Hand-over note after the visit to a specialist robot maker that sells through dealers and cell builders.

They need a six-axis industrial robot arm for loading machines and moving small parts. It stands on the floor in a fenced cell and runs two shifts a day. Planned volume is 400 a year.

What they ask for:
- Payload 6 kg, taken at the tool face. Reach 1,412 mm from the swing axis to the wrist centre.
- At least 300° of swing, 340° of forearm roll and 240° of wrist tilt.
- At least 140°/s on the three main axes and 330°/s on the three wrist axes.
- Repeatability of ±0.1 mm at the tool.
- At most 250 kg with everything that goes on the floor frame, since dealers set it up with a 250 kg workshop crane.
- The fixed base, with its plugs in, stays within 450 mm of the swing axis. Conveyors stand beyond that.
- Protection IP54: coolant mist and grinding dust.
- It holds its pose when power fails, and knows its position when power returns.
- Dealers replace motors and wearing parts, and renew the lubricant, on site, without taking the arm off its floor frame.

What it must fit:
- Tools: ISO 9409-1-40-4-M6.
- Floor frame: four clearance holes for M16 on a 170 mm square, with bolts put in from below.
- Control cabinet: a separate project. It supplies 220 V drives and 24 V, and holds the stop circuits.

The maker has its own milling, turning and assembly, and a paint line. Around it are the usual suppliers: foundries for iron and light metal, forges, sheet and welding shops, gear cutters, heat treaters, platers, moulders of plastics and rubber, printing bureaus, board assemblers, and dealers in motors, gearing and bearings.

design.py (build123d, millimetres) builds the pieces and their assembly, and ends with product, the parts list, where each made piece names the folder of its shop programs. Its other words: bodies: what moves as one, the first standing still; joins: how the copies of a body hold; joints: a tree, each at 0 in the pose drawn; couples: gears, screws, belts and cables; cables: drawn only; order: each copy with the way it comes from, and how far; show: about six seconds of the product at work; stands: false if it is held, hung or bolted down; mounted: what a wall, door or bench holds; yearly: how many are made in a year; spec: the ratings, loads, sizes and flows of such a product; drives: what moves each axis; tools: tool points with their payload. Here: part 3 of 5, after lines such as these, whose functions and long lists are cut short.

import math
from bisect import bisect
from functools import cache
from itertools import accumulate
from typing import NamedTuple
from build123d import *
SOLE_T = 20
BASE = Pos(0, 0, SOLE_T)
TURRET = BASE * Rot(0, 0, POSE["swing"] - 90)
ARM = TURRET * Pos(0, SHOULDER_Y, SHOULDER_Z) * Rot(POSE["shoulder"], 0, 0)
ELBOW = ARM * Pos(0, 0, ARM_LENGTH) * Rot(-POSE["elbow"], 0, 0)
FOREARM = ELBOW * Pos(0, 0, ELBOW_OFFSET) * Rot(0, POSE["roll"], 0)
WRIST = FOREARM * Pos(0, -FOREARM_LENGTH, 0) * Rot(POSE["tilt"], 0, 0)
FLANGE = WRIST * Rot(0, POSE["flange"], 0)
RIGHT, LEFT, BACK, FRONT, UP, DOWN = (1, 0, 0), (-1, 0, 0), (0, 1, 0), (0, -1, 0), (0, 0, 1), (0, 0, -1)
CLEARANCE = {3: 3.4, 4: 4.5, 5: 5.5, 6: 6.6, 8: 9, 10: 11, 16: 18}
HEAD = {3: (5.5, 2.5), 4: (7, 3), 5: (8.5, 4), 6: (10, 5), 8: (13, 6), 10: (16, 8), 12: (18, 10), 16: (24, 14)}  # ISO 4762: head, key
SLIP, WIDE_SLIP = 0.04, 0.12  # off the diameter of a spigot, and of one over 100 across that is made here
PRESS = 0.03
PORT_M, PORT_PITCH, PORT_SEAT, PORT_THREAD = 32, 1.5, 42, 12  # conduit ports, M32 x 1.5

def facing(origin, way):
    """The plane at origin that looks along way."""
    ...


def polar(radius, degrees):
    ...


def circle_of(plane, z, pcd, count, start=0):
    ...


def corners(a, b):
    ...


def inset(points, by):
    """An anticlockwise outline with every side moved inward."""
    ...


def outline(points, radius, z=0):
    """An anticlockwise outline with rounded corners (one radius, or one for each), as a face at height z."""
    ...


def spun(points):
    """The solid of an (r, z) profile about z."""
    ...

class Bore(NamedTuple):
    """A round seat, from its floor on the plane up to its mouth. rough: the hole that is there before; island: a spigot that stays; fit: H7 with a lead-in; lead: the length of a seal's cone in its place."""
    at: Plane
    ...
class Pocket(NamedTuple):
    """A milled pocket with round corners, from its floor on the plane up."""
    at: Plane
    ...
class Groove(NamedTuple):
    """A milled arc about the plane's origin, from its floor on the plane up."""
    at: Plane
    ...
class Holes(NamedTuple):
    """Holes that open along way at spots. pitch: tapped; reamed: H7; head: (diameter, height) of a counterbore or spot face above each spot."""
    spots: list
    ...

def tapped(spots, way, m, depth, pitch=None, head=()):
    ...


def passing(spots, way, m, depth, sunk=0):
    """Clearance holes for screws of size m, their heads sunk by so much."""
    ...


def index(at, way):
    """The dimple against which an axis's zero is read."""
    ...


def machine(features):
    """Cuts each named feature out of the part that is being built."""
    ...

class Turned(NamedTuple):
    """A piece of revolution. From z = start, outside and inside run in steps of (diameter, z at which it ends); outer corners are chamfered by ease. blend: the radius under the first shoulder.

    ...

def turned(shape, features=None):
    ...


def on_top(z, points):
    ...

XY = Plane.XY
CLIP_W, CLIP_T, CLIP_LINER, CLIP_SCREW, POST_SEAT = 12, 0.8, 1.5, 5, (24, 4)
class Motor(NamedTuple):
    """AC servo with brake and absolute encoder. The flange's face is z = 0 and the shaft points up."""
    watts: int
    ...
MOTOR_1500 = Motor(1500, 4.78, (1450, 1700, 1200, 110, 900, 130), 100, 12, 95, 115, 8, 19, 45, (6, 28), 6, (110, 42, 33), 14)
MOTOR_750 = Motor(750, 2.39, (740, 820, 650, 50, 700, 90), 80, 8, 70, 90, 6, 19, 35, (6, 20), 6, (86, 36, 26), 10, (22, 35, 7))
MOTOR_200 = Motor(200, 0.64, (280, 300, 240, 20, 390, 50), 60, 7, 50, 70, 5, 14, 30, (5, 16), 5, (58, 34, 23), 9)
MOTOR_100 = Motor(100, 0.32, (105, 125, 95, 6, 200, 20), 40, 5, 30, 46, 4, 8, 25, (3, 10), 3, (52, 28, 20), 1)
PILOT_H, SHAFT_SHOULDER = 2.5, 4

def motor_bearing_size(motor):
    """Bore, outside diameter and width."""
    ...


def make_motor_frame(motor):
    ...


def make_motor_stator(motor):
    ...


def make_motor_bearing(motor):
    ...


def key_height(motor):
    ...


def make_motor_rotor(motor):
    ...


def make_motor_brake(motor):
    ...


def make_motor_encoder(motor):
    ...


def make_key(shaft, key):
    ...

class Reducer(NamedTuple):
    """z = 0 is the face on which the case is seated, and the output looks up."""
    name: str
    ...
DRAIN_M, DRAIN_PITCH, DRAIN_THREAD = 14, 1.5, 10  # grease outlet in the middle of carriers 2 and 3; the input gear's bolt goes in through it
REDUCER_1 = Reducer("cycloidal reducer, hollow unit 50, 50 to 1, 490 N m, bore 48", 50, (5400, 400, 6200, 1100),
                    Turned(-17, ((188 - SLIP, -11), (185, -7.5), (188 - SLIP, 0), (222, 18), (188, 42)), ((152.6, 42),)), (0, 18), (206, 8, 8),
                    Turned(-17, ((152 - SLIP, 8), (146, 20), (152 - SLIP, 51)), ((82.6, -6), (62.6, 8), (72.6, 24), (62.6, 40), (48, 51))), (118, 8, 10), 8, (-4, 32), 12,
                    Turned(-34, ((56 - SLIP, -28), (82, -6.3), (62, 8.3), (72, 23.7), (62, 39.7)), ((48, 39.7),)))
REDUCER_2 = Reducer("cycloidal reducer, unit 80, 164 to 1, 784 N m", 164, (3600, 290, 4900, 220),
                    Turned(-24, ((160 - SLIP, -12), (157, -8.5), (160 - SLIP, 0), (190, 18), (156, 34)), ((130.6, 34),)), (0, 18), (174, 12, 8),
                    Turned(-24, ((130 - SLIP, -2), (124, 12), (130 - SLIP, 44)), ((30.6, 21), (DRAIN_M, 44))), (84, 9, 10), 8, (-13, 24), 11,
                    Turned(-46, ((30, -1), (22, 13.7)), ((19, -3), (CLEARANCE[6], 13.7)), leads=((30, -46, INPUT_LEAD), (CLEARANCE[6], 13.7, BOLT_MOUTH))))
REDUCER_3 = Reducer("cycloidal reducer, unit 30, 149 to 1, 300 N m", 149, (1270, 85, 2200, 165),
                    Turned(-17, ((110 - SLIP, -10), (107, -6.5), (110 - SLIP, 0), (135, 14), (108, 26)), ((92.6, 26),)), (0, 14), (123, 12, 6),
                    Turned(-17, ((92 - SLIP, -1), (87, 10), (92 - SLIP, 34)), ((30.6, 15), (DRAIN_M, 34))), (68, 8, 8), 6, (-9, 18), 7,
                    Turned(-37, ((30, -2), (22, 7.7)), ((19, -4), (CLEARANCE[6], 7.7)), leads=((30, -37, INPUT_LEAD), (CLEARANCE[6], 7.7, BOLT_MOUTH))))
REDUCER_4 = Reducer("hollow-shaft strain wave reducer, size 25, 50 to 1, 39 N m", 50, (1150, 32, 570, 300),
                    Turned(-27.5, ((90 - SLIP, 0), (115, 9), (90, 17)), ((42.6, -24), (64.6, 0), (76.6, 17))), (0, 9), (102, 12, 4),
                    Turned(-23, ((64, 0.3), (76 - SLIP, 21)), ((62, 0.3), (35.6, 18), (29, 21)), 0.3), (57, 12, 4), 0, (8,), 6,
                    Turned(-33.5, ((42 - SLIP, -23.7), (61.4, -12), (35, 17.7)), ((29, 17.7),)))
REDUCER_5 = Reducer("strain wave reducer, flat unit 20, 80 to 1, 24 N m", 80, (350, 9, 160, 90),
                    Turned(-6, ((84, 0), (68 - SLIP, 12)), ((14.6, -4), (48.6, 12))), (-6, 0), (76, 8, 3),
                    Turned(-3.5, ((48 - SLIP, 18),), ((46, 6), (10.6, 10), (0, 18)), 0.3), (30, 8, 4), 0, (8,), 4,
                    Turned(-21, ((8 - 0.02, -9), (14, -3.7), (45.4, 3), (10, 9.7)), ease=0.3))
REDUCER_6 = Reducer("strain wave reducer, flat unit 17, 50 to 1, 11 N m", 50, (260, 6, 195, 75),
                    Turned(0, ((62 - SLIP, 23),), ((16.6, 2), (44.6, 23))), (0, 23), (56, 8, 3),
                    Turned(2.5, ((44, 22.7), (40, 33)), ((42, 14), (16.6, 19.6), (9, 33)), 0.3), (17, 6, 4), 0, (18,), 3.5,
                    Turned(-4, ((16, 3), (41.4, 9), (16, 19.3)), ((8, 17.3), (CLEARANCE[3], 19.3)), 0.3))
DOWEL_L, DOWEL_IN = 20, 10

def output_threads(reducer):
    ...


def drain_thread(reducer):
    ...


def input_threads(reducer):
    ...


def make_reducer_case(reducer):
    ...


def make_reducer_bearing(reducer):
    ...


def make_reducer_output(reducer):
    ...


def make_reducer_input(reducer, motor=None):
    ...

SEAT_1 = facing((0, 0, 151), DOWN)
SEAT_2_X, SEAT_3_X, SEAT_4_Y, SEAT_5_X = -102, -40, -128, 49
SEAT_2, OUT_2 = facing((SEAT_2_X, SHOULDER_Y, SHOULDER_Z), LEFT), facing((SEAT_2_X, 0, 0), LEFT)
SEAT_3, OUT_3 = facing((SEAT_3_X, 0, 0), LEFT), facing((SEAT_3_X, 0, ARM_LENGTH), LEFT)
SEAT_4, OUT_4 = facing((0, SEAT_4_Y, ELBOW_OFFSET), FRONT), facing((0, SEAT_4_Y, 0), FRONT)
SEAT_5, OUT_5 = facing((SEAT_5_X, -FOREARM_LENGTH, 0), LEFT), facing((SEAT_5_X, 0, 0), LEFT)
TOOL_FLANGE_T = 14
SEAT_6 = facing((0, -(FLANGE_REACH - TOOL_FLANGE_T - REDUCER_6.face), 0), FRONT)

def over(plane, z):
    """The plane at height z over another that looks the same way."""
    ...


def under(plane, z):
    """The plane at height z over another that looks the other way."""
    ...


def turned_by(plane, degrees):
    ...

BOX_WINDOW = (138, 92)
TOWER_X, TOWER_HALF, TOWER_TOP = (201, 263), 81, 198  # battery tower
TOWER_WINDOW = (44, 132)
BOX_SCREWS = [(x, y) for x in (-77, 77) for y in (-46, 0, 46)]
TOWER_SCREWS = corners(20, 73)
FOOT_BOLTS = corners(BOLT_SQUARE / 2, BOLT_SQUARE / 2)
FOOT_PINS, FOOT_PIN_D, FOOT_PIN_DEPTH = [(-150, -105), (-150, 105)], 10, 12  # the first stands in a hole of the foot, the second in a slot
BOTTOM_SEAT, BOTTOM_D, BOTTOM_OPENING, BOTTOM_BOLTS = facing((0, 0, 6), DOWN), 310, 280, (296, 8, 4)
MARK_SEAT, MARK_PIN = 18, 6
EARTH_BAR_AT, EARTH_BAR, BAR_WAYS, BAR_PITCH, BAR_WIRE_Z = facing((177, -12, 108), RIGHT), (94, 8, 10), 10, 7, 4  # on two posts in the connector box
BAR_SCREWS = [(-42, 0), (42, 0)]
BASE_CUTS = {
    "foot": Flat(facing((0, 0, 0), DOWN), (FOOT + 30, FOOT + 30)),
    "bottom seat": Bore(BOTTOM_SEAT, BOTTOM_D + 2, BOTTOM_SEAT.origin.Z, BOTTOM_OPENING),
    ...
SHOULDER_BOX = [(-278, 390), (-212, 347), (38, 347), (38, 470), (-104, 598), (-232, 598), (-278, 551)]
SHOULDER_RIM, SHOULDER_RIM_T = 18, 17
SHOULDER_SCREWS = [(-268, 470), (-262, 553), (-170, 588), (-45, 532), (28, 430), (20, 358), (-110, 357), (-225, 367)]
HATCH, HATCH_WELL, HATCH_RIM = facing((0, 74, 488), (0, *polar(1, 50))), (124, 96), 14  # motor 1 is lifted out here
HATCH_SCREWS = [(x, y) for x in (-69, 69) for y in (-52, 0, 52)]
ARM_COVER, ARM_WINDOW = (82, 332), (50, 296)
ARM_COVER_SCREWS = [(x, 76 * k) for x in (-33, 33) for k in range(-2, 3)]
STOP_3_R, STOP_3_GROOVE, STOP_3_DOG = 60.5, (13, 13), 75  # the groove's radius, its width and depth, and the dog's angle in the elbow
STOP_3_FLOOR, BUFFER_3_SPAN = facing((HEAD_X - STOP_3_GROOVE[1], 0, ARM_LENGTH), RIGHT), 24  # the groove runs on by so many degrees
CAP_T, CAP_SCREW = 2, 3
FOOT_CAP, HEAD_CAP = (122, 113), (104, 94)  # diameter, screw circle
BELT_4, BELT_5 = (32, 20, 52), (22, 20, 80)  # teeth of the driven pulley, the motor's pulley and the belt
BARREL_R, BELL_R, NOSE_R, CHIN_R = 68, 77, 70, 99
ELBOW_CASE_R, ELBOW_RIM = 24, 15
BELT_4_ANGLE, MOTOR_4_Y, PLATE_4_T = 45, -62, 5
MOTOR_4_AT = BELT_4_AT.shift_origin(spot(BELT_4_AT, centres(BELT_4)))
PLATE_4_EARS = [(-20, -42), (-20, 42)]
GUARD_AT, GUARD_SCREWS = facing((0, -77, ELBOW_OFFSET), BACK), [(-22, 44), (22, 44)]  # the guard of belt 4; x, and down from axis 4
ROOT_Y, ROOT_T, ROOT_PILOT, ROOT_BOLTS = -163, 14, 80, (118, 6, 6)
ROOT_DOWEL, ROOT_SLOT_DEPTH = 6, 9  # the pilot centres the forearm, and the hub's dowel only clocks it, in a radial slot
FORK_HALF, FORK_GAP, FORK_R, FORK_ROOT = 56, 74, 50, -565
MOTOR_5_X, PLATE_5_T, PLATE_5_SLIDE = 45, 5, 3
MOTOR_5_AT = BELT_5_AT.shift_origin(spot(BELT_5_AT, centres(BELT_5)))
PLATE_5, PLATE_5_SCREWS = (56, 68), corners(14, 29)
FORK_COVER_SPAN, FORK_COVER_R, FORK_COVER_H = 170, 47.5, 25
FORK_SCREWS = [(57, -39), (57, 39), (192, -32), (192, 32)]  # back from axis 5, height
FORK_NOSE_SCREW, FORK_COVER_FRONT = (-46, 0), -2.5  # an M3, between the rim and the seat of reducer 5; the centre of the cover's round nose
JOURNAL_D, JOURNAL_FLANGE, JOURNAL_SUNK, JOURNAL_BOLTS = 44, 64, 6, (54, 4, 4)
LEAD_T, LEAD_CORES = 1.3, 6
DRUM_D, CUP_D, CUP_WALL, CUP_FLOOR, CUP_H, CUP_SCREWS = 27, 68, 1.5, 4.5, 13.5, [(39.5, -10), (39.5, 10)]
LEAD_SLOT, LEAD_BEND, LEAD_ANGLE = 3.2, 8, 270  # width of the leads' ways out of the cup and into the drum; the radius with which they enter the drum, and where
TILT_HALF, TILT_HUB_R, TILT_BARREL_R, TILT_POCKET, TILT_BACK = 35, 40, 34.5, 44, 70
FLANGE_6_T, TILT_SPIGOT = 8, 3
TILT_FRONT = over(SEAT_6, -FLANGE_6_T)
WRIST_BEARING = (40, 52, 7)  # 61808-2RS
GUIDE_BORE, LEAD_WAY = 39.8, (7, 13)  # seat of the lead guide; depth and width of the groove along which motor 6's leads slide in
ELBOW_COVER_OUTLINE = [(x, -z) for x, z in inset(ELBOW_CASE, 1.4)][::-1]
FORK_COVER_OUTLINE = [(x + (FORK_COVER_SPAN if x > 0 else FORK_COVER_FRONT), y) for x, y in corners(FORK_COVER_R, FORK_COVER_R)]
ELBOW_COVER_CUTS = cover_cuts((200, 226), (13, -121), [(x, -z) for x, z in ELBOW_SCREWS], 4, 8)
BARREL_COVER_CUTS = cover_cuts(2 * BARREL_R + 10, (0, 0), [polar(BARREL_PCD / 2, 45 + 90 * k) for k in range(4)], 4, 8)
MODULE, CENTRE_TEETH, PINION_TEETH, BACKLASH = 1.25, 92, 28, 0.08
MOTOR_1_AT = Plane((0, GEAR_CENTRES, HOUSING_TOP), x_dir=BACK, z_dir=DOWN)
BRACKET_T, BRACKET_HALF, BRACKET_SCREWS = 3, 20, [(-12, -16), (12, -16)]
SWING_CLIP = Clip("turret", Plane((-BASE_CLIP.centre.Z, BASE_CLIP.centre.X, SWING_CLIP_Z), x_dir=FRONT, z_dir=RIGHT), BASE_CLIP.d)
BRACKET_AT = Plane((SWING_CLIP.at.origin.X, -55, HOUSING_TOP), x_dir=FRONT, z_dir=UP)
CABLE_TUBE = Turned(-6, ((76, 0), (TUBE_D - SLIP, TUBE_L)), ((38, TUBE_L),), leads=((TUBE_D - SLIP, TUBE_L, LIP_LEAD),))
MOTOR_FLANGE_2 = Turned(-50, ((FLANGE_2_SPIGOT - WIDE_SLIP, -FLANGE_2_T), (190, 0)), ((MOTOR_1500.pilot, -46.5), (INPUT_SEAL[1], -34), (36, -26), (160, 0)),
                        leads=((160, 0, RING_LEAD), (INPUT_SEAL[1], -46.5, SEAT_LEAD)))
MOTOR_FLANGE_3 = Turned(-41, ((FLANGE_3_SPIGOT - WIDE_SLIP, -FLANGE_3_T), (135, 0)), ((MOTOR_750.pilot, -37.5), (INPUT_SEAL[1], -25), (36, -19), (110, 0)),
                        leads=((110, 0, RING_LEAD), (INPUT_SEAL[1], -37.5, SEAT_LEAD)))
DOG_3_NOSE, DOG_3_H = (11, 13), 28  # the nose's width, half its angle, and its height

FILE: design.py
# ---------------------------------------------------------------- turned pieces of forearm and wrist
FOREARM_HUB = Turned(18, ((2 * NOSE_R, SEAT_4_Y - ROOT_Y), (ROOT_PILOT - SLIP, 39)), ((REDUCER_4.pilot, REDUCER_4.face), (28, 29), (68, 39)))
FOREARM_HUB_CUTS = {
    "reducer screws": passing(REDUCER_4.output_spots(XY, 29), UP, REDUCER_4.output_bolts[2], 8),
    "forearm screws": tapped(circle_of(XY, SEAT_4_Y - ROOT_Y, *ROOT_BOLTS[:2], 30), UP, ROOT_BOLTS[2], 19),
    "dowel": Holes(circle_of(XY, SEAT_4_Y - ROOT_Y, ROOT_BOLTS[0], 1), UP, ROOT_DOWEL - PRESS, 8, reamed=True),
}
WRIST_TUBE = Turned(-56, ((26, REDUCER_4.face), (28 + 2 * PRESS, 29), (33, 31)), ((23, 31),), 0.4)
JOURNAL = Turned(TILT_HALF - FORK_HALF - WRIST_BEARING[2], ((WRIST_BEARING[0] - 0.02, TILT_HALF - FORK_HALF + 0.6), (JOURNAL_D - SLIP, -JOURNAL_SUNK), (JOURNAL_FLANGE, -1)),
                 ((30, -1),))  # the bearing floats on it, since reducer 5 locates the wrist
JOURNAL_CUTS = {"screws": passing(circle_of(XY, -1, *JOURNAL_BOLTS[:2], 45), UP, JOURNAL_BOLTS[2], JOURNAL_SUNK - 1)}
NOSE_SEAL = (40, 48, 4)
LEAD_GUIDE = Turned(TILT_POCKET / 2 + 0.5, ((GUIDE_BORE + 0.08, TILT_HALF - WRIST_BEARING[2] - 0.6), (DRUM_D, FORK_HALF + CUP_H - 0.5)),
                    ((20, 46), (22, FORK_HALF + CUP_H - 0.5)))  # turns with the tilt housing, holds motor 6's leads, and is the drum of their spiral
LEAD_GUIDE_CUTS = {
    "notch": Pocket(Plane((-14, 0, LEAD_GUIDE.outside[0][1] + 0.6), x_dir=RIGHT, z_dir=DOWN), (22, LEAD_WAY[1]), 4.5, 5.5),  # in line with the lead groove
    "slot": Groove(Plane((*polar(DRUM_D / 2 + LEAD_SLOT / 2 + 0.2 - LEAD_BEND, LEAD_ANGLE), FORK_HALF + CUP_FLOOR)), LEAD_BEND, LEAD_SLOT, (LEAD_ANGLE + 5, LEAD_ANGLE + 125), CUP_H - CUP_FLOOR),
    "slot's lips": Bore(Plane((*polar(DRUM_D / 2 - 1.2, LEAD_ANGLE + 40), FORK_HALF + CUP_FLOOR)), 7, CUP_H - CUP_FLOOR),  # it blunts them
}
CUP_R, CUP_LANE, CUP_LIP = CUP_D / 2 + CUP_WALL, (CUP_D - LEAD_SLOT) / 2 + 0.1, 11  # the wall outside the leads' lane ends at the lip, at its full thickness
CUP_OUTLINE = [(-CUP_R, -CUP_R), (20, -CUP_R), (45, -12), (45, 12), (20, CUP_R), (-CUP_R, CUP_R)], (CUP_R - 0.5, 20, 6, 6, 20, CUP_R - 0.5)
NOSE_RING = Turned(0.3 - FLANGE_6_T - TILT_SPIGOT, ((2 * TILT_BARREL_R, 23), (65, 32)), ((62, REDUCER_6.case.end), (NOSE_SEAL[1], REDUCER_6.case.end + NOSE_SEAL[2]), (42, 32)))
NOSE_RING_CUTS = {"screws": passing(REDUCER_6.case_spots(XY, 28.5), UP, REDUCER_6.bolts[2], 5.5, 3.5),
                  "index 6": index((0, 29, NOSE_RING.end), UP)}  # in line with the tool flange's dowel hole at zero
# ISO 9409-1-40-4-M6: 50 h8 outside, 25 H7 recess, four M6 and one 6 H7 dowel hole on a 40 circle
TOOL_PCD, TOOL_RECESS = 40, 10.5  # 6.5 of the recess stay free over the screws' heads
TOOL_FLANGE = Turned(-3, ((REDUCER_6.output.inside[-1][0] - SLIP, 0), (50 - 0.02, TOOL_FLANGE_T)), ((0, TOOL_FLANGE_T - TOOL_RECESS), (25, TOOL_FLANGE_T)))
TOOL_FLANGE_CUTS = {
    "reducer screws": passing(REDUCER_6.output_spots(XY, TOOL_FLANGE_T - TOOL_RECESS), UP, REDUCER_6.output_bolts[2], TOOL_FLANGE_T - TOOL_RECESS),
    "tool screws": tapped(circle_of(XY, TOOL_FLANGE_T, TOOL_PCD, 4, 45), UP, 6, TOOL_FLANGE_T + 2),
    "tool dowel": Holes(circle_of(XY, TOOL_FLANGE_T, TOOL_PCD, 1, 90), UP, 6, 7, reamed=True),
}
HUB_INDEX = {"index 4": index((0, NOSE_R, FOREARM_HUB.start + 4), BACK)}
ZERO_MARK = Turned(-5.5, ((MARK_PIN + PRESS, 0), (MARK_SEAT - 2, 2.5)), ease=0.4)
ZERO_TICK = (1, 0.4)  # width, depth


def make_forearm_hub():
    return turned(FOREARM_HUB, FOREARM_HUB_CUTS | HUB_INDEX)


def make_wrist_tube():
    return turned(WRIST_TUBE)


def make_wrist_journal():
    return turned(JOURNAL, JOURNAL_CUTS)


def make_lead_guide():
    return turned(LEAD_GUIDE, LEAD_GUIDE_CUTS)


def make_lead_cup():
    with BuildPart() as cup:
        extrude(outline(*CUP_OUTLINE), amount=CUP_H)
        with BuildSketch(XY.offset(CUP_FLOOR)) as room:
            Circle(CUP_D / 2)
            with Locations((CUP_R / 2, CUP_LANE)):  # the leads' way out
                SlotCenterToCenter(CUP_R, LEAD_SLOT)
            fillet(room.vertices().sort_by_distance((CUP_R / 2, CUP_LANE, 0))[0], 0.6)
            with Locations((CUP_LIP, CUP_LANE)):
                Rectangle(CUP_R, 2 * LEAD_SLOT, align=(Align.MIN, Align.MIN))
        extrude(amount=CUP_H, mode=Mode.SUBTRACT)
        with BuildSketch():  # over the heads of the journal's screws
            with PolarLocations(JOURNAL_BOLTS[0] / 2, JOURNAL_BOLTS[1], 45):
                Circle(HEAD[JOURNAL_BOLTS[2]][0] / 2 + 0.75)
        extrude(amount=3.4, mode=Mode.SUBTRACT)
        Hole(DRUM_D / 2 + 0.75)
        with Locations(CUP_SCREWS):
            Hole(CLEARANCE[3] / 2)
    return cup.part


def make_nose_ring():
    return turned(NOSE_RING, NOSE_RING_CUTS)


def make_tool_flange():
    return turned(TOOL_FLANGE, TOOL_FLANGE_CUTS)


def make_zero_mark():
    with BuildPart() as mark:
        add(turned(ZERO_MARK))
        with Locations((0, 0, ZERO_MARK.end)):
            Box(MARK_SEAT, ZERO_TICK[0], 2 * ZERO_TICK[1], mode=Mode.SUBTRACT)
    return mark.part

# ---------------------------------------------------------------- flat pieces
class Sheet(NamedTuple):
    """A piece cut from sheet: a rounded outline or a diameter, what is cut out of it, and the holes that are drilled afterwards."""
    shape: list | float
    radius: float
    thickness: float
    holes: tuple = ()  # (points, diameter)
    slots: tuple = ()  # (points, length along x, width, corner radius)
    drilled: dict = {}
    window: tuple = ()  # outline, radius


def flat_piece(sheet):
    with BuildPart() as piece:
        with BuildSketch():
            if isinstance(sheet.shape, list):
                add(outline(sheet.shape, sheet.radius))
            else:
                Circle(sheet.shape / 2)
            for points, d in sheet.holes:
                with Locations(points):
                    Circle(d / 2, mode=Mode.SUBTRACT)
            for points, length, width, radius in sheet.slots:
                with Locations(points):
                    if radius < width / 2:
                        RectangleRounded(length, width, radius, mode=Mode.SUBTRACT)
                    else:
                        SlotOverall(length, width, mode=Mode.SUBTRACT)
            if sheet.window:
                add(outline(*sheet.window), mode=Mode.SUBTRACT)
        extrude(amount=sheet.thickness)
        machine(sheet.drilled)
    return piece.part


def motor_seat(motor, thickness):
    return {"motor screws": tapped(motor.bolts(XY, thickness), UP, motor.screw, thickness + 2)}


SOLE = Sheet(corners(170, 170), 16, SOLE_T, drilled={
    "floor bolts": tapped(on_top(SOLE_T, corners(85, 85)), UP, 16, SOLE_T + 4),  # bolted from under the floor plate
    "foot bolts": tapped(on_top(SOLE_T, FOOT_BOLTS), UP, 16, SOLE_T + 4), "foot pins": Holes(on_top(SOLE_T, FOOT_PINS), UP, FOOT_PIN_D - PRESS, 10, reamed=True)})
PANEL_T, LID_T = 5, 5


class Socket(NamedTuple):
    """A heavy-duty rectangular connector on the plate, at y. Size 10 B: 65 x 35 cut-out, four M4 on 83 x 32. Size 6 B: 52 x 35, and 70 x 32."""
    label: str
    name: str
    y: float
    length: float  # between the screws
    contacts: tuple  # grids of (diameter, y, columns, rows)
    pins: bool
    cable: float

    @property
    def cut(self):
        return 35, self.length - 18

    @property
    def screws(self):
        return corners(16, self.length / 2)

    @property
    def pivot(self):
        return self.length / 2 - 19.5


# The two differ in size and gender, so neither floor cable fits the other's socket; the live side has no bare pins
POWER_SOCKET = Socket("Connector", "heavy-duty rectangular connector size 10 B, modular, pins: 3 x 40 A and 4 x 10 A 830 V, 20 x 16 A 500 V, and earth; with hood and two levers",
                      -32, 83, ((4, -24, 3, 1), (1.6, -15, 4, 1), (2.5, 10, 4, 5)), True, 16)
CONTROL_SOCKET = Socket("Signal", "heavy-duty rectangular connector size 6 B, sockets: 24 x 10 A 250 V, and earth; with hood and two levers", 32, 70, ((2.4, 0, 4, 6),), False, 12)
SOCKETS = (POWER_SOCKET, CONTROL_SOCKET)
PANEL_SCREWS = [(socket.y + a, b) for socket in SOCKETS for a, b in socket.screws]
CONNECTOR_PLATE = Sheet(corners(85, 55), 5, PANEL_T, ((BOX_SCREWS, CLEARANCE[5]),), tuple(([(socket.y, 0)], *socket.cut, 2) for socket in SOCKETS),
                        {"connector screws": tapped(on_top(PANEL_T, PANEL_SCREWS), UP, 4, PANEL_T + 2)})
BOARD, BOARD_R, BOARD_T, BOARD_Y, BOARD_HOLES, SPACER_L = (40, 70), 2, 1.6, -29, corners(16, 31), 6
ENCODER_SOCKETS, SIGNAL_SOCKET, BATTERY_SOCKET, SCREEN_SOCKET, SOCKET_TOP = [(x, y) for y in (11, 2, -7) for x in (-9, 9)], (0, 20.5), (0, -28), (0, 30), 8  # on the board
HOLDER, HOLDER_Y, HOLDER_SCREWS = (17, 57, 13), 35.5, [(-13, 0), (13, 0)]
BOARD_STUDS, BATTERY_STUDS = [(x, y + BOARD_Y) for x, y in BOARD_HOLES], [(x, y + HOLDER_Y) for x, y in HOLDER_SCREWS]
BATTERY_LID = Sheet(corners(30, TOWER_HALF - 1), 6, LID_T, ((TOWER_SCREWS, CLEARANCE[4]),), drilled={"stud holes": Holes(on_top(LID_T, BOARD_STUDS + BATTERY_STUDS), UP, 3, LID_T)})
RATING_PLATE = Sheet(corners(22, 62), 2, 1)
HATCH_COVER = Sheet(corners(75, 78), 26, LID_T, ((HATCH_SCREWS, CLEARANCE[4]),))
ARM_COVER_SHEET = Sheet(corners(ARM_COVER[0] / 2, ARM_COVER[1] / 2), 12, 2, ((ARM_COVER_SCREWS, CLEARANCE[4]),))
FOOT_CAP_SHEET, HEAD_CAP_SHEET = (Sheet(d, 0, CAP_T, (([polar(pcd / 2, 90 + 120 * k) for k in range(3)], CLEARANCE[CAP_SCREW]), ([(0, 0)], 21))) for d, pcd in (FOOT_CAP, HEAD_CAP))
BOTTOM_SCREWS = [tuple(BOTTOM_SEAT.to_local_coords(at))[:2] for at in BASE_CUTS["bottom screws"].spots]
BOTTOM_COVER = Sheet(BOTTOM_D, 0, 2, ((BOTTOM_SCREWS, CLEARANCE[BOTTOM_BOLTS[2]]),))
MOTOR_PLATE_4 = Sheet([(-31, -49), (-10, -49), (2, -31), (30, -31), (30, 31), (2, 31), (-10, 49), (-31, 49)], 5, PLATE_4_T, (([(0, 0)], MOTOR_200.pilot + 0.2),),
                      ((PLATE_4_EARS, 10.5, CLEARANCE[5], CLEARANCE[5] / 2),), motor_seat(MOTOR_200, PLATE_4_T))
MOTOR_PLATE_5 = Sheet(corners(PLATE_5[0] / 2, PLATE_5[1] / 2), 6, PLATE_5_T, (([(0, 0)], MOTOR_100.pilot + 0.2),),
                      ((PLATE_5_SCREWS, CLEARANCE[4] + 2 * PLATE_5_SLIDE, CLEARANCE[4], CLEARANCE[4] / 2),), motor_seat(MOTOR_100, PLATE_5_T))
PINION_WASHER, BELT_WASHER_4, BELT_WASHER_5 = (Sheet(d, 0, t, (([(0, 0)], CLEARANCE[m]),)) for d, t, m in ((26, 2, 6), (36, 2, 5), (38, 2, 3)))
CUP_LID = Sheet(*CUP_OUTLINE, 2, ((CUP_SCREWS, CLEARANCE[3]),))

BUFFER_3_W, BUFFER_3_R, BUFFER_3_ARC = 9, STOP_3_GROOVE[0] / 2 - 0.05, 44  # a straight strut from the dog's nose to the groove's end: its width, and the radius and half angle of its round end
BUFFER_3_END = [tuple(Vector(polar(STOP_3_R, BUFFER_3_SPAN)) + Vector(polar(r, 90 + (DOG_3_NOSE[1] + BUFFER_3_SPAN) / 2 + angle)))[:2]
                for r, angle in ((BUFFER_3_R, -BUFFER_3_ARC), (BUFFER_3_R / math.cos(math.radians(BUFFER_3_ARC)), 0), (BUFFER_3_R, BUFFER_3_ARC))]
ELBOW_BUFFER = Sheet([*(polar(STOP_3_R + side * BUFFER_3_W / 2, DOG_3_NOSE[1]) for side in (-1, 1)), *BUFFER_3_END], (0, 0, 0, BUFFER_3_R - 0.1, 0), 12)

GASKET_T, GASKET_GAP = 1, 0.8  # soft NBR, 40 Shore A: as cut, and as squeezed
FOAM_T, FOAM_GAP, FOAM_STOP = 3, 2, 7  # closed-cell foam under the lids that have few screws: as cut, as squeezed, and the sleeves that stop the squeeze


def gasket(shape, radius, screws, m, window=(), bore=0, centre=(0, 0)):
    return Sheet(shape, radius, GASKET_T, (([tuple(at)[:2] for at in screws], CLEARANCE[m]), *[([centre], bore)] * bool(bore)), window=window)


def foam_gasket(lid, screws, window):
    return Sheet(lid.shape, lid.radius, FOAM_T, ((screws, FOAM_STOP),), window=window)


BOTTOM_GASKET = gasket(BOTTOM_D, 0, BOTTOM_SCREWS, BOTTOM_BOLTS[2], bore=BOTTOM_OPENING)
PANEL_GASKET = gasket(CONNECTOR_PLATE.shape, CONNECTOR_PLATE.radius, BOX_SCREWS, 5, (corners(BOX_WINDOW[0] / 2, BOX_WINDOW[1] / 2), 8))
LID_GASKET = foam_gasket(BATTERY_LID, TOWER_SCREWS, (corners(TOWER_WINDOW[0] / 2, TOWER_WINDOW[1] / 2), 6))
SHOULDER_GASKET = gasket(inset(SHOULDER_BOX, 2), 14, SHOULDER_SCREWS, 5, (inset(SHOULDER_BOX, SHOULDER_RIM + 2), 10))
HATCH_GASKET = foam_gasket(HATCH_COVER, HATCH_SCREWS, (corners(HATCH_WELL[0] / 2, HATCH_WELL[1] / 2 / HATCH.z_dir.Z), 14))
ARM_GASKET = gasket(ARM_COVER_SHEET.shape, ARM_COVER_SHEET.radius, ARM_COVER_SCREWS, 4, (corners(ARM_WINDOW[0] / 2, ARM_WINDOW[1] / 2), 24))
ELBOW_GASKET = gasket(inset(ELBOW_COVER_OUTLINE, 0.4), 30, ELBOW_COVER_CUTS["screws"].spots, 4, (inset(ELBOW_COVER_OUTLINE, ELBOW_RIM + 1), 12))
BARREL_GASKET = gasket(2 * BARREL_R, 0, BARREL_COVER_CUTS["screws"].spots, 4, bore=108)
FORK_GASKET_WINDOW = [(-42, 43), (22, 43), (42, 33), (63, 33), (66, 42), (168, 42), (186, 22)]  # one half; it leaves room for the clips
FORK_GASKET = gasket(FORK_COVER_OUTLINE, FORK_COVER_R - 0.5, FORK_SCREWS, 4,
                     ([(x, side * y) for side in (-1, 1) for x, y in FORK_GASKET_WINDOW[::-side]], (42.5, 20, 20, 3, 3, 8, 8, 8, 8, 3, 3, 20, 20, 42.5)), CLEARANCE[3], FORK_NOSE_SCREW)


def make_bottom_gasket():
    return flat_piece(BOTTOM_GASKET)


def make_panel_gasket():
    return flat_piece(PANEL_GASKET)


def make_lid_gasket():
    return flat_piece(LID_GASKET)


def make_shoulder_gasket():
    return flat_piece(SHOULDER_GASKET)


def make_hatch_gasket():
    return flat_piece(HATCH_GASKET)


def make_arm_gasket():
    return flat_piece(ARM_GASKET)


def make_elbow_gasket():
    return flat_piece(ELBOW_GASKET)


def make_barrel_gasket():
    return flat_piece(BARREL_GASKET)


def make_fork_gasket():
    return flat_piece(FORK_GASKET)


def make_sole_plate():
    return flat_piece(SOLE)


def make_bottom_cover():
    return flat_piece(BOTTOM_COVER)


def make_connector_plate():
    return flat_piece(CONNECTOR_PLATE)


def make_battery_lid():
    return flat_piece(BATTERY_LID)


def make_rating_plate():
    return flat_piece(RATING_PLATE)


def make_hatch_cover():
    return flat_piece(HATCH_COVER)


def make_arm_cover():
    return flat_piece(ARM_COVER_SHEET)


def make_foot_cap():
    return flat_piece(FOOT_CAP_SHEET)


def make_head_cap():
    return flat_piece(HEAD_CAP_SHEET)


def make_motor_plate_4():
    return flat_piece(MOTOR_PLATE_4)


def make_motor_plate_5():
    return flat_piece(MOTOR_PLATE_5)


def make_pinion_washer():
    return flat_piece(PINION_WASHER)


def make_belt_washer_4():
    return flat_piece(BELT_WASHER_4)


def make_belt_washer_5():
    return flat_piece(BELT_WASHER_5)


def make_cup_lid():
    return flat_piece(CUP_LID)


def make_elbow_buffer():
    return flat_piece(ELBOW_BUFFER)


def make_encoder_board():
    return flat_piece(Sheet(corners(BOARD[0] / 2, BOARD[1] / 2), BOARD_R, BOARD_T, ((BOARD_HOLES, 3.2),)))


class Angle(NamedTuple):
    """A sheet with one square bend along x, from x = span[0] to span[1], of inner radius t. The foot lies on z = 0 towards -y, and the upright's outer face is y = 0."""
    t: float
    span: tuple
    foot: float
    foot_holes: tuple  # points (x, y), diameter
    upright: list  # its outline (x, z), from the bend's +x end round to the other
    upright_holes: tuple


BRACKET_EYE = tuple(BRACKET_AT.to_local_coords(SWING_CLIP.at.origin))[::2]
HARNESS_BRACKET = Angle(BRACKET_T, (-BRACKET_HALF, BRACKET_HALF), 24, ((BRACKET_SCREWS, CLEARANCE[5]),),
                        [(BRACKET_HALF, 60), (0, BRACKET_EYE[1] + 11), (-58, BRACKET_EYE[1] + 11), (-58, BRACKET_EYE[1] - 11), (-BRACKET_HALF, BRACKET_EYE[1] - 32)], (([BRACKET_EYE], 6.4),))
GUARD_SIDE = 32.5  # from axis 4 to the skirt that covers the belt towards the conduit's port
BELT_GUARD = Angle(2, (-31, 52), 21, (), [(52, GUARD_SIDE + 31), (1, GUARD_SIDE + 31), (-31, GUARD_SIDE - 1)],
                   (([(0, GUARD_SIDE)], 30), ([(down, GUARD_SIDE + x) for x, down in GUARD_SCREWS], CLEARANCE[4])))


def angle_piece(angle):
    t, (left, right) = angle.t, angle.span
    with BuildPart() as piece:
        with BuildSketch(Plane.YZ.offset(left)):
            Polygon((-angle.foot, 0), (0, 0), (0, 3 * t), (-t, 3 * t), (-t, t), (-angle.foot, t), align=None)
            fillet(vertices().sort_by_distance((0, 0, 0))[0], 2 * t)
            fillet(vertices().sort_by_distance((-t, t, 0))[0], t)
        extrude(amount=right - left)
        with BuildSketch(Plane.XZ):
            Polygon((left, 3 * t), (right, 3 * t), *angle.upright, align=None)
            for points, d in angle.upright_holes:
                with Locations(points):
                    Circle(d / 2, mode=Mode.SUBTRACT)
        extrude(amount=t)
        for points, d in angle.foot_holes:
            with Locations(on_top(t, points)):
                Hole(d / 2, t)
    return piece.part


def make_harness_bracket():
    return angle_piece(HARNESS_BRACKET)


def make_belt_guard():
    return angle_piece(BELT_GUARD)


# ---------------------------------------------------------------- standard parts
BUTTON = {3: (5.7, 1.65, 2), 4: (7.6, 2.2, 2.5), 6: (10.5, 3.3, 4)}  # ISO 7380: head, its height, key
WASHER = {4: (4.3, 9, 0.8), 5: (5.3, 10, 1), 6: (6.4, 12, 1.6)}  # ISO 7089
NUT = {3: (5.5, 2.4)}  # ISO 4032
FITTING_L, GLAND_L, EXTENSION_L, PORT_BORE, CONDUIT_D = 32, 20, 28, 25, 28
FITTING_HEX = (41, 9)  # across flats, height
GREASE_STUD, GREASE_STRAIGHT, GREASE_ELBOW = 6, 13, (7, 15)  # push-in fittings: thread, height, and the elbow's mouth (up, out)
DRAIN_FITTING_L, DRAIN_PIPE_L, DRAIN_TUBE_D = 17, 35, 8


def hexagon(plane, across, height, mode=Mode.ADD):
    with BuildSketch(plane) as six:
        RegularPolygon(across / 2, 6, major_radius=False)
    extrude(six.sketch, amount=height, mode=mode)


@cache
def make_screw(m, length, button=False):
    d, high, key = BUTTON[m] if button else (HEAD[m][0], m, HEAD[m][1])
    head = [(d / 2, 0.15 * high), (0.43 * d, 0.6 * high), (0.3 * d, high)] if button else [(d / 2, 0.9 * high), (d / 2 - 0.1 * high, high)]
    with BuildPart() as screw:
        add(spun([(0, -length), (0.4 * m, -length), (m / 2, 0.1 * m - length), (m / 2, 0), (d / 2, 0), *head, (0, high)]))
        hexagon(XY.offset(high), key, -0.55 * high, Mode.SUBTRACT)
    return screw.part


@cache
def make_ring(bore, d, length):
    """A washer, sleeve or bush."""
    return turned(Turned(0, ((d, length),), ((bore, length),), 0))


@cache
def make_nut(m):
    with BuildPart() as nut:
        hexagon(XY, *NUT[m])
        Hole(m / 2)
    return nut.part


def make_stud(length):
    """A self-clinching stud M3, flush with z = 0."""
    return spun([(0, 0), (1.5, 0), (1.5, length - 0.35), (1.15, length), (0, length)])


@cache
def make_dowel(d, length):
    return turned(Turned(0, ((d, length),), ease=0.1 * d))


@cache
def make_plug(d, length):
    """A headless plug whose top is z = 0."""
    with BuildPart() as plug:
        add(turned(Turned(-length, ((d, 0),))))
        hexagon(XY, d / 2, -0.5 * length, Mode.SUBTRACT)
    return plug.part


def make_collar_plug():
    with BuildPart() as plug:
        add(turned(Turned(-8, ((10, 0), (14, 3)))))
        hexagon(XY.offset(3), 5, -5, Mode.SUBTRACT)
    return plug.part


def make_relief_valve():
    with BuildPart() as valve:
        add(turned(Turned(-8, ((10, 0), (14, 3), (9, 13)))))
        hexagon(XY.offset(3), 11, 6)
        add([Solid.make_cylinder(2, 19.5, XY.offset(-8)), Solid.make_cylinder(1, 10, facing((-5, 0, 10.8), RIGHT))], mode=Mode.SUBTRACT)
    return valve.part


def make_grease_fitting():
    return turned(Turned(-GREASE_STUD, ((8, 0), (10, GREASE_STRAIGHT)), ((2.5, 3), (4, GREASE_STRAIGHT)), 0.4))


def make_drain_fitting():
    return turned(Turned(-GREASE_STUD - 1, ((10, 0), (14, DRAIN_FITTING_L)), ((6, 3), (DRAIN_TUBE_D, DRAIN_FITTING_L)), 0.4))


def make_drain_pipe():
    with BuildPart() as pipe:
        add(turned(Turned(-DRAIN_THREAD, ((DRAIN_M, 0), (17, DRAIN_PIPE_L)))))
        hexagon(XY.offset(DRAIN_PIPE_L - 1), 17.2, -12)
        with Locations((0, 0, DRAIN_PIPE_L)):
            CounterBoreHole(4, 5, 11)
    return pipe.part


def make_grease_elbow():
    high, out = GREASE_ELBOW
    with BuildPart() as elbow:
        add(turned(Turned(-GREASE_STUD, ((8, 0), (10, high + 5)), ease=0.4)))
        with BuildSketch(Plane.YZ):
            with Locations((0, high)):
                Circle(4.4)
        extrude(amount=out)
        add([Solid.make_cylinder(1.25, GREASE_STUD + high, XY.offset(-GREASE_STUD)), Solid.make_cylinder(2, out + 2, Plane((-2, 0, high), z_dir=RIGHT))], mode=Mode.SUBTRACT)
    return elbow.part


@cache
def make_seal(d, outer, width):
    """A rotary shaft seal that stands on z = 0, its lip towards the top."""
    r, h = d / 2, (outer - d) / 2
    shape = [(0.93, 0), (1, 0.1), (1, 0.9), (0.93, 1), (0.72, 1), (0.72, 0.28), (0.36, 0.28), (0.36, 0.9), (0.2, 0.9), (0, 0.72), (0.17, 0.3), (0, 0.1), (0.17, 0)]
    with BuildPart() as seal:
        add(spun([(r + a * h, b * width) for a, b in shape]))
    return seal.part


BONDED_BORE, BONDED_WEB, BONDED_D, BONDED_T, BONDED_LIP = 6.7, 8, 10, 1, 0.15  # bonded seal for an M6 cap screw; its free lip stands out on both sides
PLUG_RING = (10.2, 13.5, 1)  # DIN 7603 A, for M10


def make_bonded_lip():
    r, web = BONDED_BORE / 2, BONDED_WEB / 2 - 0.01
    with BuildPart() as lip:
        add(spun([(r, -BONDED_LIP), (web, 0), (web, BONDED_T), (r, BONDED_T + BONDED_LIP)]))
    return lip.part


def o_ring_seat(reducer):
    """Bore of the O-ring in the groove of a reducer's spigot, and its height."""
    (_, z0), (bore, z1) = reducer.case.outside[:2]
    return bore, (z0 + z1) / 2


def make_o_ring(bore):
    with BuildPart() as ring:
        Torus(bore / 2 + 1, 1)
    return ring.part


def make_wrist_bearing(outer):
    bore, d, width = WRIST_BEARING
    with BuildPart() as ring:
        add(turned(Turned(0, ((d if outer else 44, width),), ((48 if outer else bore, width),), 0.3)))
        add(Solid.make_torus(23, 1.55 if outer else 1.62, XY.offset(width / 2)), mode=Mode.SUBTRACT)
        if outer:  # with the row of balls
            add(spun([(22.2, 2), (24.4, 2), (24.4, 5), (22.2, 5)]))
    return ring.part


def make_buffer(d, length, m, stud, edge):
    with BuildPart() as buffer:
        add(turned(Turned(-stud, ((m, 0), (d, length)), ease=0)))
        fillet(buffer.faces().sort_by(Axis.Z)[-1].edges(), edge)
    return buffer.part


@cache
def make_fitting(length):
    """A straight fitting for corrugated conduit: its shoulder lies on z = 0, and its hexagon at the outer end."""
    with BuildPart() as fitting:
        add(turned(Turned(-PORT_THREAD, ((PORT_M, 0), (40, 3), (38, length - 2), (36, length)), ((PORT_BORE, 3), (CONDUIT_D + 0.5, length)), 0.6)))
        with BuildSketch(XY.offset(length - 2)):
            RegularPolygon(FITTING_HEX[0] / 2, 6, major_radius=False)
            Circle(FITTING_HEX[0] / 2 + 2, mode=Mode.INTERSECT)
            Circle(PORT_M / 2, mode=Mode.SUBTRACT)
        extrude(amount=-FITTING_HEX[1])
    return fitting.part


def make_extension():
    return turned(Turned(-PORT_THREAD, ((PORT_M, 0), (38, 5), (33, 11), (40, EXTENSION_L)), ((PORT_BORE, EXTENSION_L - PORT_THREAD - 2), (PORT_M, EXTENSION_L)), 0.6))


SOCKET_W, SOCKET_FLANGE_T, SOCKET_H, HOOD_H, HOOD_GLAND = 43, 5, 27, 62, 22
LEVER_T, LEVER_PIVOT, LEVER_HOOK = 2, (8, SOCKET_H - 6), (6, SOCKET_H + 8)  # the pins on housing and hood: diameter, height


def make_socket_housing(socket):
    with BuildPart() as housing:
        with BuildSketch():
            RectangleRounded(SOCKET_W, socket.length + 10, 4)
        extrude(amount=SOCKET_FLANGE_T)
        with BuildSketch():
            RectangleRounded(SOCKET_W, socket.length - 10, 5)
        extrude(amount=SOCKET_H)
        with Locations([(0, side * socket.pivot, LEVER_PIVOT[1]) for side in (-1, 1)]):
            Cylinder(LEVER_PIVOT[0] / 2, SOCKET_W + 8, rotation=(0, 90, 0))
        with BuildSketch():
            Rectangle(*socket.cut)
        extrude(amount=SOCKET_H, mode=Mode.SUBTRACT)
        machine({"screws": passing(on_top(SOCKET_FLANGE_T, socket.screws), UP, 4, SOCKET_FLANGE_T)})
    return housing.part


def make_socket_insert(socket):
    (wide, long), top = socket.cut, SOCKET_H + 12 * (not socket.pins)
    with BuildPart() as insert:
        with Locations((0, 0, 4)):
            Box(wide, long, top - 4, align=(Align.CENTER, Align.CENTER, Align.MIN))
        with Locations((0, 0, -8)):
            Box(wide - 3, long - 6, 12, align=(Align.CENTER, Align.CENTER, Align.MIN))
        with BuildSketch(XY.offset(top)):
            for d, y, columns, rows in socket.contacts:
                with Locations((0, y)):
                    with GridLocations(30 / columns, 7.5, columns, rows):
                        Circle(d / 2)
        extrude(amount=11 if socket.pins else -8, mode=Mode.ADD if socket.pins else Mode.SUBTRACT)
    return insert.part


def make_hood(socket):
    with BuildPart() as hood:
        with BuildSketch():
            RectangleRounded(SOCKET_W, socket.length - 10, 5)
        extrude(amount=HOOD_H, taper=2)
        fillet(hood.faces().sort_by(Axis.Z)[-1].edges(), 2)
        with Locations([(0, side * socket.pivot, LEVER_HOOK[1] - SOCKET_H) for side in (-1, 1)]):
            Cylinder(LEVER_HOOK[0] / 2, SOCKET_W + 6, rotation=(0, 90, 0))
        hexagon(XY.offset(HOOD_H), socket.cable + 12, 6)
        add(turned(Turned(HOOD_H, ((socket.cable + 10, HOOD_H + HOOD_GLAND),), ease=3)))
        with BuildSketch():
            Rectangle(*socket.cut)
        extrude(amount=14, mode=Mode.SUBTRACT)
    return hood.part


def make_lever():
    """A locking lever, shut: its pivot lies at y = 0, and its grip at +y."""
    inner = SOCKET_W + 0.6
    with BuildPart() as lever:
        with BuildSketch(Plane.YZ):
            Polygon((-4, 14), (8, 14), (27, 18), (27, 27), (8, 41), (-4, 41), align=None)
            fillet(vertices(), 2)
            for d, z in (LEVER_PIVOT, LEVER_HOOK):
                with Locations((-5, z)):
                    SlotCenterToCenter(10, d + 0.04, mode=Mode.SUBTRACT)
        extrude(amount=inner / 2 + LEVER_T, both=True)
        with Locations((0, 0, 27)):
            Box(inner, 42, 40, mode=Mode.SUBTRACT)
    return lever.part


def make_battery_holder():
    wide, long, high = HOLDER
    with BuildPart() as holder:
        Box(wide, long, high, align=(Align.CENTER, Align.CENTER, Align.MIN))
        with BuildSketch():
            SlotOverall(34, 9)
        extrude(amount=2)
        with Locations((0, 0, 9)):
            Cylinder(7.25, 50.5, rotation=(90, 0, 0), mode=Mode.SUBTRACT)
        machine({"screws": passing(on_top(2, HOLDER_SCREWS), UP, 3, 2)})
    return holder.part


def make_cell():
    return turned(Turned(0, ((14.5, 49.3), (5.5, 50.5)), ease=0.3))


# ---------------------------------------------------------------- small catalogue parts
NIPPLE_D = 8  # thread, major diameter
NIPPLE_DEEP = 5.5  # length of the thread
NIPPLE_AF = 9  # hexagon, across flats
NIPPLE_BODY = 3  # height of the hexagon
NIPPLE_ANGLE = 0  # the head's lean from the thread's axis
NIPPLE_Z = 3  # height at which the head's axis leaves the thread's
NIPPLE_OUT = 0  # along the head's axis to its foot
NIPPLE_HEAD = 6.5  # diameter of the head's bead, which the coupler grips


def make_nipple_nipple():
    lean = math.radians(NIPPLE_ANGLE)
    along = (math.sin(lean), 0, math.cos(lean))
    with BuildPart() as nipple:
        Cylinder(NIPPLE_D / 2, NIPPLE_DEEP, align=(Align.CENTER, Align.CENTER, Align.MAX))
        chamfer(nipple.edges().group_by(Axis.Z)[0], 0.6)
        with BuildSketch():
            RegularPolygon(NIPPLE_AF / 2, 6, major_radius=False, rotation=30)  # a flat faces +x
        extrude(amount=NIPPLE_BODY)
        with BuildSketch(Plane(origin=(0, 0, NIPPLE_Z), x_dir=(along[2], 0, -along[0]), z_dir=(0, -1, 0))):  # half the head
            f = NIPPLE_OUT
            Polygon((0, 0), (3, 0), (3, f), (2.45, f + 1.4), (2.45, f + 2.8), (NIPPLE_HEAD / 2, f + 3.8), (NIPPLE_HEAD / 2, f + 4.9), (1.6, f + 7.5), (0, f + 7.5), align=None)
        revolve(axis=Axis((0, 0, NIPPLE_Z), along))
        with Locations(Plane(origin=(0, 0, NIPPLE_Z), x_dir=(along[2], 0, -along[0]), z_dir=along).offset(NIPPLE_OUT + 7.5)):
            Cylinder(1, 1, mode=Mode.SUBTRACT)
            with Locations((0, 0, -0.9)):
                Sphere(0.9)  # the ball that closes it
        with Locations((0, 0, -NIPPLE_DEEP)):
            Cylinder(1.25, NIPPLE_DEEP + NIPPLE_Z, align=(Align.CENTER, Align.CENTER, Align.MIN), mode=Mode.SUBTRACT)
    return nipple.part


def make_clip_band(clip):
    x = clip.centre.X
    with BuildPart() as band:
        with BuildSketch(Plane.XZ):
            add(clip.eye(CLIP_LINER + CLIP_T))
            Polygon((x, 0), (CLIP_W / 2, 0), (CLIP_W / 2, 2 * CLIP_T), (x, 2 * CLIP_T), align=None)
            add(clip.eye(CLIP_LINER), mode=Mode.SUBTRACT)
        extrude(amount=CLIP_W / 2, both=True)
        fillet(band.edges().filter_by(Axis.Z).group_by(Axis.X)[-1], 0.4 * CLIP_W)
        Hole(CLIP_SCREW / 2 + 0.15)
    return band.part


def make_clip_liner(clip):
    with BuildPart() as liner:
        with BuildSketch(Plane.XZ):
            add(clip.eye(CLIP_LINER))
            add(clip.eye(0), mode=Mode.SUBTRACT)
        extrude(amount=CLIP_W / 2 + 1, both=True)
    return liner.part


def make_clinch_nut():
    """M5; its shank stands in the sheet, under z = 0."""
    return turned(Turned(-0.9, ((6.4, 0), (8.7, 2)), ((5, 2),), 0))


def make_tube_bush():
    """Its flange lies on z = 0, and is smaller than the tip of the tube's cone."""
    with BuildPart() as bush:
        add(turned(Turned(-16, ((CABLE_TUBE.inside[0][0] + 0.1, 0), (41, 2.5)), ((34, 2.5),), 0.3)))
    return bush.part


LEAD_GROMMET_L = 8


def make_lead_grommet():
    with BuildPart() as grommet:
        add(turned(Turned(0, ((LEAD_GUIDE.inside[-1][0] + 0.6, LEAD_GROMMET_L),))))
        Box(LEAD_CORES * LEAD_T, 2 * LEAD_T - 0.3, 2 * LEAD_GROMMET_L, mode=Mode.SUBTRACT)
    return grommet.part


PLUG_L, PLUG_T, PLUG_W = 25, 9, (11, 14)  # in-line plugs of the power and the encoder cables


def make_line_plug(which):
    """Both halves, mated, along z."""
    with BuildPart() as plug:
        Box(PLUG_W[which], PLUG_T, 0.6 * PLUG_L)
        Box(PLUG_W[which] - 2, PLUG_T - 2, PLUG_L)
        with Locations((0, PLUG_T / 2, 0)):  # the window of the latch
            Box(4, 2, 7, mode=Mode.SUBTRACT)
    return plug.part


def make_earth_bar():
    with BuildPart() as bar:
        Box(*EARTH_BAR, align=(Align.CENTER, Align.CENTER, Align.MIN))
        with Locations((0, 0, EARTH_BAR[2])):
            with GridLocations(BAR_PITCH, 1, BAR_WAYS, 1):  # a clamping screw over each way
                add(spun([(0, 0), (2, 0), (2, 1.5), (3, 1.5), (3, 4), (0, 4)]))
                with Locations((0, 0, 4)):
                    Box(1, 7, 2.4, mode=Mode.SUBTRACT)
        with Locations((0, 0, BAR_WIRE_Z)):
            with GridLocations(BAR_PITCH, 1, BAR_WAYS, 1):
                Cylinder(2.25, EARTH_BAR[1], rotation=(90, 0, 0), mode=Mode.SUBTRACT)
        with Locations(BAR_SCREWS):
            Hole(CLEARANCE[4] / 2)
    return bar.part


LUG_HOLE = 4.3  # hole in the palm
LUG_B = 8  # palm width
LUG_T = 1.6  # palm thickness
LUG_L = 18  # length overall
LUG_TUBE = 4.2  # tube diameter
LUG_INNER = 2.6  # tube bore
LUG_BARREL = 7  # tube length for the crimp


def make_lug_lug():
    end = LUG_L - LUG_B / 2
    with BuildPart() as lug:
        with BuildSketch():
            Circle(LUG_B / 2)
            with Locations((LUG_B / 4, 0)):
                Rectangle(LUG_B / 2 + 0.2, LUG_B)
            Circle(LUG_HOLE / 2, mode=Mode.SUBTRACT)
        extrude(amount=LUG_T)
        with BuildSketch(Plane.YZ.offset(LUG_B / 2)):  # the flat palm opens into the tube
            with Locations((0, LUG_T / 2)):
                RectangleRounded(LUG_B, LUG_T, 0.2 * LUG_T)
        with BuildSketch(Plane.YZ.offset(end - LUG_BARREL)):
            with Locations((0, LUG_TUBE / 2)):
                RectangleRounded(LUG_TUBE, LUG_TUBE, LUG_TUBE / 2 - 0.02)  # as good as round
        loft()
        with BuildSketch(Plane.YZ.offset(end - LUG_BARREL)):
            with Locations((0, LUG_TUBE / 2)):
                Circle(LUG_TUBE / 2)
        extrude(amount=LUG_BARREL)
        with BuildSketch(Plane.YZ.offset(end)):
            with Locations((0, LUG_TUBE / 2)):
                Circle(LUG_INNER / 2)
        extrude(amount=-LUG_BARREL, mode=Mode.SUBTRACT)
        with Locations((end - LUG_BARREL + 1.3, 0, LUG_TUBE)):
            Cylinder(0.8, LUG_TUBE, mode=Mode.SUBTRACT)  # to see that the wire is home
    return lug.part


# ---------------------------------------------------------------- where everything goes
ORANGE = "#d9600f paint"
LINKS = {"base": BASE, "turret": TURRET, "lower arm": ARM, "elbow housing": ELBOW, "forearm": FOREARM, "tilt housing": WRIST, "tool flange": FLANGE}
SPINNING = {"rotor 1": "turret", "input 1": "turret", "rotor 2": "turret", "rotor 3": "elbow housing", "rotor 4": "elbow housing", "input 4": "elbow housing",
            "rotor 5": "forearm", "input 5": "forearm", "rotor 6": "tilt housing"}  # each with the link that carries it
PIECES, SHAPES, PLACES = {}, {}, {}


def on(body, plane=XY, x=0, y=0, z=0, turn=0):
    """A copy's body and its place: on a plane of that body's link."""
    return body, LINKS[SPINNING.get(body, body)] * plane.location * Pos(x, y, z) * Rot(0, 0, turn)


def at_holes(body, spots, way, lift=0):
    return [on(body, facing(at, way), z=lift) for at in spots]


def in_holes(body, holes, lift=0):
    return at_holes(body, holes.spots, holes.way, lift)


def via(place, holes, lift=0):
    """Places in the holes of a piece that is itself placed."""
    return [(place[0], place[1] * facing(at, holes.way).location * Pos(0, 0, lift)) for at in holes.spots]


def made(name, make, material, finish, *places):
    PIECES[name], SHAPES[name], PLACES[name] = {"folder": name.lower().replace(" ", "_"), "material": material, "finish": finish}, make, places


def bought(name, sold_as, make, *places, **more):
    PIECES[name], SHAPES[name], PLACES[name] = {"bought": sold_as, **more}, make, places


def screws(name, m, length, places, button=False):
    bought(name, f"ISO{7380 if button else 4762} M{m}x{length}", lambda: make_screw(m, length, button), *places, finish="zinc steel" if button else "blackened steel")


def washers(name, m, places):
    bought(name, f"ISO7089 M{m}", lambda: make_ring(*WASHER[m]), *places)


def dowel(name, d, length, *places):
    bought(name, f"ISO2338 {d}x{length}", lambda: make_dowel(d, length), *places)


def seal(name, size, *places, rubber="NBR"):
    bought(name, "rotary shaft seal {} x {} x {}, type AS, {}".format(*size, rubber.lower()), lambda: make_seal(*size), *places,
           material=f"rubber {rubber}", finish="brown rubber" if rubber == "FKM" else "black rubber", grams=round(size[1] * size[2] / 20))


def o_ring(name, bore, *places, stretch=0):
    bought(name, f"ORING {round(bore / (1 + stretch))}x2", lambda: make_o_ring(bore), *places, material="rubber NBR")


def studs(name, length, points):
    bought(name, f"STUD M3x{length}", lambda: make_stud(length), *[on("base", under(LID, 0), x, -y) for x, y in points], finish="zinc steel")


def gaskets(name, make, body, *faces):
    made(name, make, "rubber NBR", "black rubber", *[on(body, face, z=(GASKET_GAP - GASKET_T) / 2) for face in faces])


def foam(name, make, body, face):
    made(name, make, "foam", "black rubber", on(body, face, z=(FOAM_GAP - FOAM_T) / 2))


def female(holes):
    return [{"male": False, "d": holes.d, "pitch": holes.pitch, "from": list(at), "to": list(at - Vector(holes.way) * holes.depth)} for at in holes.spots]


def male(d, pitch, length):
    return [{"male": True, "d": d, "pitch": pitch, "from": [0, 0, 0], "to": [0, 0, -length]}]


def copies(name):
    shape = SHAPES[name]()
    return [place * shape for _, place in PLACES[name]]


def names(*pieces):
    return [f"{name}-{k + 1}" for name in pieces for k in range(len(PLACES[name]))]


class Drive(NamedTuple):
    joint: str
    link: str  # carries the motor and the reducer's case
    moves: str  # carries the reducer's output
    motor: Motor
    motor_at: Plane
    reducer: Reducer
    seat: Plane
    out: Plane
    stage: float  # ratio of the gears or belt ahead of the reducer
    rated: float  # N m at the joint: motor x ratio x 0.8 for the cycloidal units, x 0.7 to 0.78 for the strain wave units
    peak: float
    speed: float  # degrees a second
    spin: float = 0  # of the rotor, so that teeth mesh

DRIVES = {
    1: Drive("swing", "turret", "base", MOTOR_750, MOTOR_1_AT, REDUCER_1, SEAT_1, SEAT_1, CENTRE_TEETH / PINION_TEETH, 314, 940, 180, 180 / PINION_TEETH),
    2: Drive("shoulder", "turret", "lower arm", MOTOR_1500, over(SEAT_2, MOTOR_FLANGE_2.start), REDUCER_2, SEAT_2, OUT_2, 1, 627, 1800, 165),
    3: Drive("elbow", "elbow housing", "lower arm", MOTOR_750, turned_by(over(SEAT_3, MOTOR_FLANGE_3.start), -90), REDUCER_3, SEAT_3, OUT_3, 1, 285, 750, 200),
    4: Drive("roll", "elbow housing", "forearm", MOTOR_200, turned_by(MOTOR_4_AT, 90), REDUCER_4, SEAT_4, OUT_4, BELT_4[0] / BELT_4[1], 35, 98, 370),
    5: Drive("tilt", "forearm", "tilt housing", MOTOR_100, turned_by(MOTOR_5_AT, -90), REDUCER_5, SEAT_5, OUT_5, BELT_5[0] / BELT_5[1], 22, 51, 370),
    6: Drive("flange", "tilt housing", "tool flange", MOTOR_100, turned_by(TILT_FRONT, 90), REDUCER_6, SEAT_6, SEAT_6, 1, 11, 23, 600),
}
MOTOR_PARTS, REDUCER_PARTS = ("frame", "stator", "rotor", "bearing", "brake", "encoder", "seal", "key"), ("case", "bearing", "output", "input")


def on_rotor(axis, z=0):
    return on(f"rotor {axis}", DRIVES[axis].motor_at, z=z, turn=DRIVES[axis].spin)


def servo(motor):
    """The parts of one size of motor, on every axis that uses it."""
    axes = [k for k, drive in DRIVES.items() if drive.motor is motor]
    width, label = motor_bearing_size(motor)[2], f"Servo {motor.watts} W"
    fixed = [on(DRIVES[k].link, DRIVES[k].motor_at) for k in axes]
    rows = [on(DRIVES[k].link, DRIVES[k].motor_at, z=z) for k in axes for z in (-motor.nose - width, -motor.lengths[0])]
    end = tapped([Vector(0, 0, motor.shaft_l)], UP, motor.end_screw, 2.5 * motor.end_screw)
    for grams, (part, make, places, material, finish) in zip(motor.grams, (
            ("frame", make_motor_frame, fixed, "aluminium", "black paint"), ("stator", make_motor_stator, fixed, "electrical steel and copper", "copper"),
            ("rotor", make_motor_rotor, [on_rotor(k) for k in axes], "steel and magnets", "bright steel"), ("bearing", make_motor_bearing, rows, "bearing steel", "ground steel"),
            ("brake", make_motor_brake, fixed, "steel", "dark grey paint"), ("encoder", make_motor_encoder, fixed, "PBT-GF30", "#a02018 plastic"))):
        bought(f"{label} {part}", motor.name, lambda make=make: make(motor), *places, material=material, finish=finish, grams=grams, **({"threads": female(end)} if part == "rotor" else {}))
    if motor.seal:
        bought(f"{label} seal", motor.name, lambda: make_seal(*motor.seal), *[on(DRIVES[k].link, DRIVES[k].motor_at, z=PILOT_H - motor.seal[2]) for k in axes],
               material="rubber FKM", finish="brown rubber", grams=10)
    bought(f"{label} key", "round-ended feather key {0} x {0} x {1}".format(*motor.key), lambda: make_key(motor.shaft, motor.key),
           *[on_rotor(k, key_height(motor)) for k in axes], material="steel C45", finish="bright steel")


def reducer(axis):
    drive = DRIVES[axis]
    unit, label, direct = drive.reducer, f"Reducer {axis}", drive.stage == 1
    steel = {"material": "alloy steel", "finish": "bright steel"}
    feed = on(f"rotor {axis}", Plane(drive.seat.origin, drive.motor_at.x_dir, drive.seat.z_dir)) if direct else on(f"input {axis}", drive.seat)
    bought(f"{label} case", unit.name, lambda: make_reducer_case(unit), on(drive.link, drive.seat), material="alloy steel", finish="grey steel", grams=unit.grams[0])
    bought(f"{label} bearing", unit.name, lambda: make_reducer_bearing(unit), *[on(drive.link, drive.seat, z=z) for z in unit.bearings], material="bearing steel", finish="ground steel", grams=unit.grams[1])
    bought(f"{label} output", unit.name, lambda: make_reducer_output(unit), on(drive.moves, drive.out), **steel, grams=unit.grams[2], threads=female(output_threads(unit)) + female(drain_thread(unit)))
    bought(f"{label} input", unit.name, lambda: make_reducer_input(unit, drive.motor if direct else None), feed, **steel, grams=unit.grams[3],
           **({} if direct else {"threads": female(input_threads(unit))}))
    if unit.dowel:
        bore, z = o_ring_seat(unit)
        o_ring(f"{label} O-ring", bore, on(drive.link, drive.seat, z=z), stretch=0.016)  # it clings to the floor of its groove
        dowel(f"{label} dowel", int(unit.dowel), DOWEL_L, *at_holes(drive.moves, unit.dowel_spot(drive.out, unit.face), drive.out.z_dir, -DOWEL_IN))


for size in (MOTOR_1500, MOTOR_750, MOTOR_200, MOTOR_100):
    servo(size)
for number, joint in DRIVES.items():
    reducer(number)
for number, length in {1: 16, 2: 25, 3: 20, 4: 12, 5: 10, 6: 12}.items():
    joint = DRIVES[number]
    screws(f"Motor {number} screw", joint.motor.screw, length, at_holes(joint.link, joint.motor.bolts(joint.motor_at), -joint.motor_at.z_dir, joint.motor.flange_t))
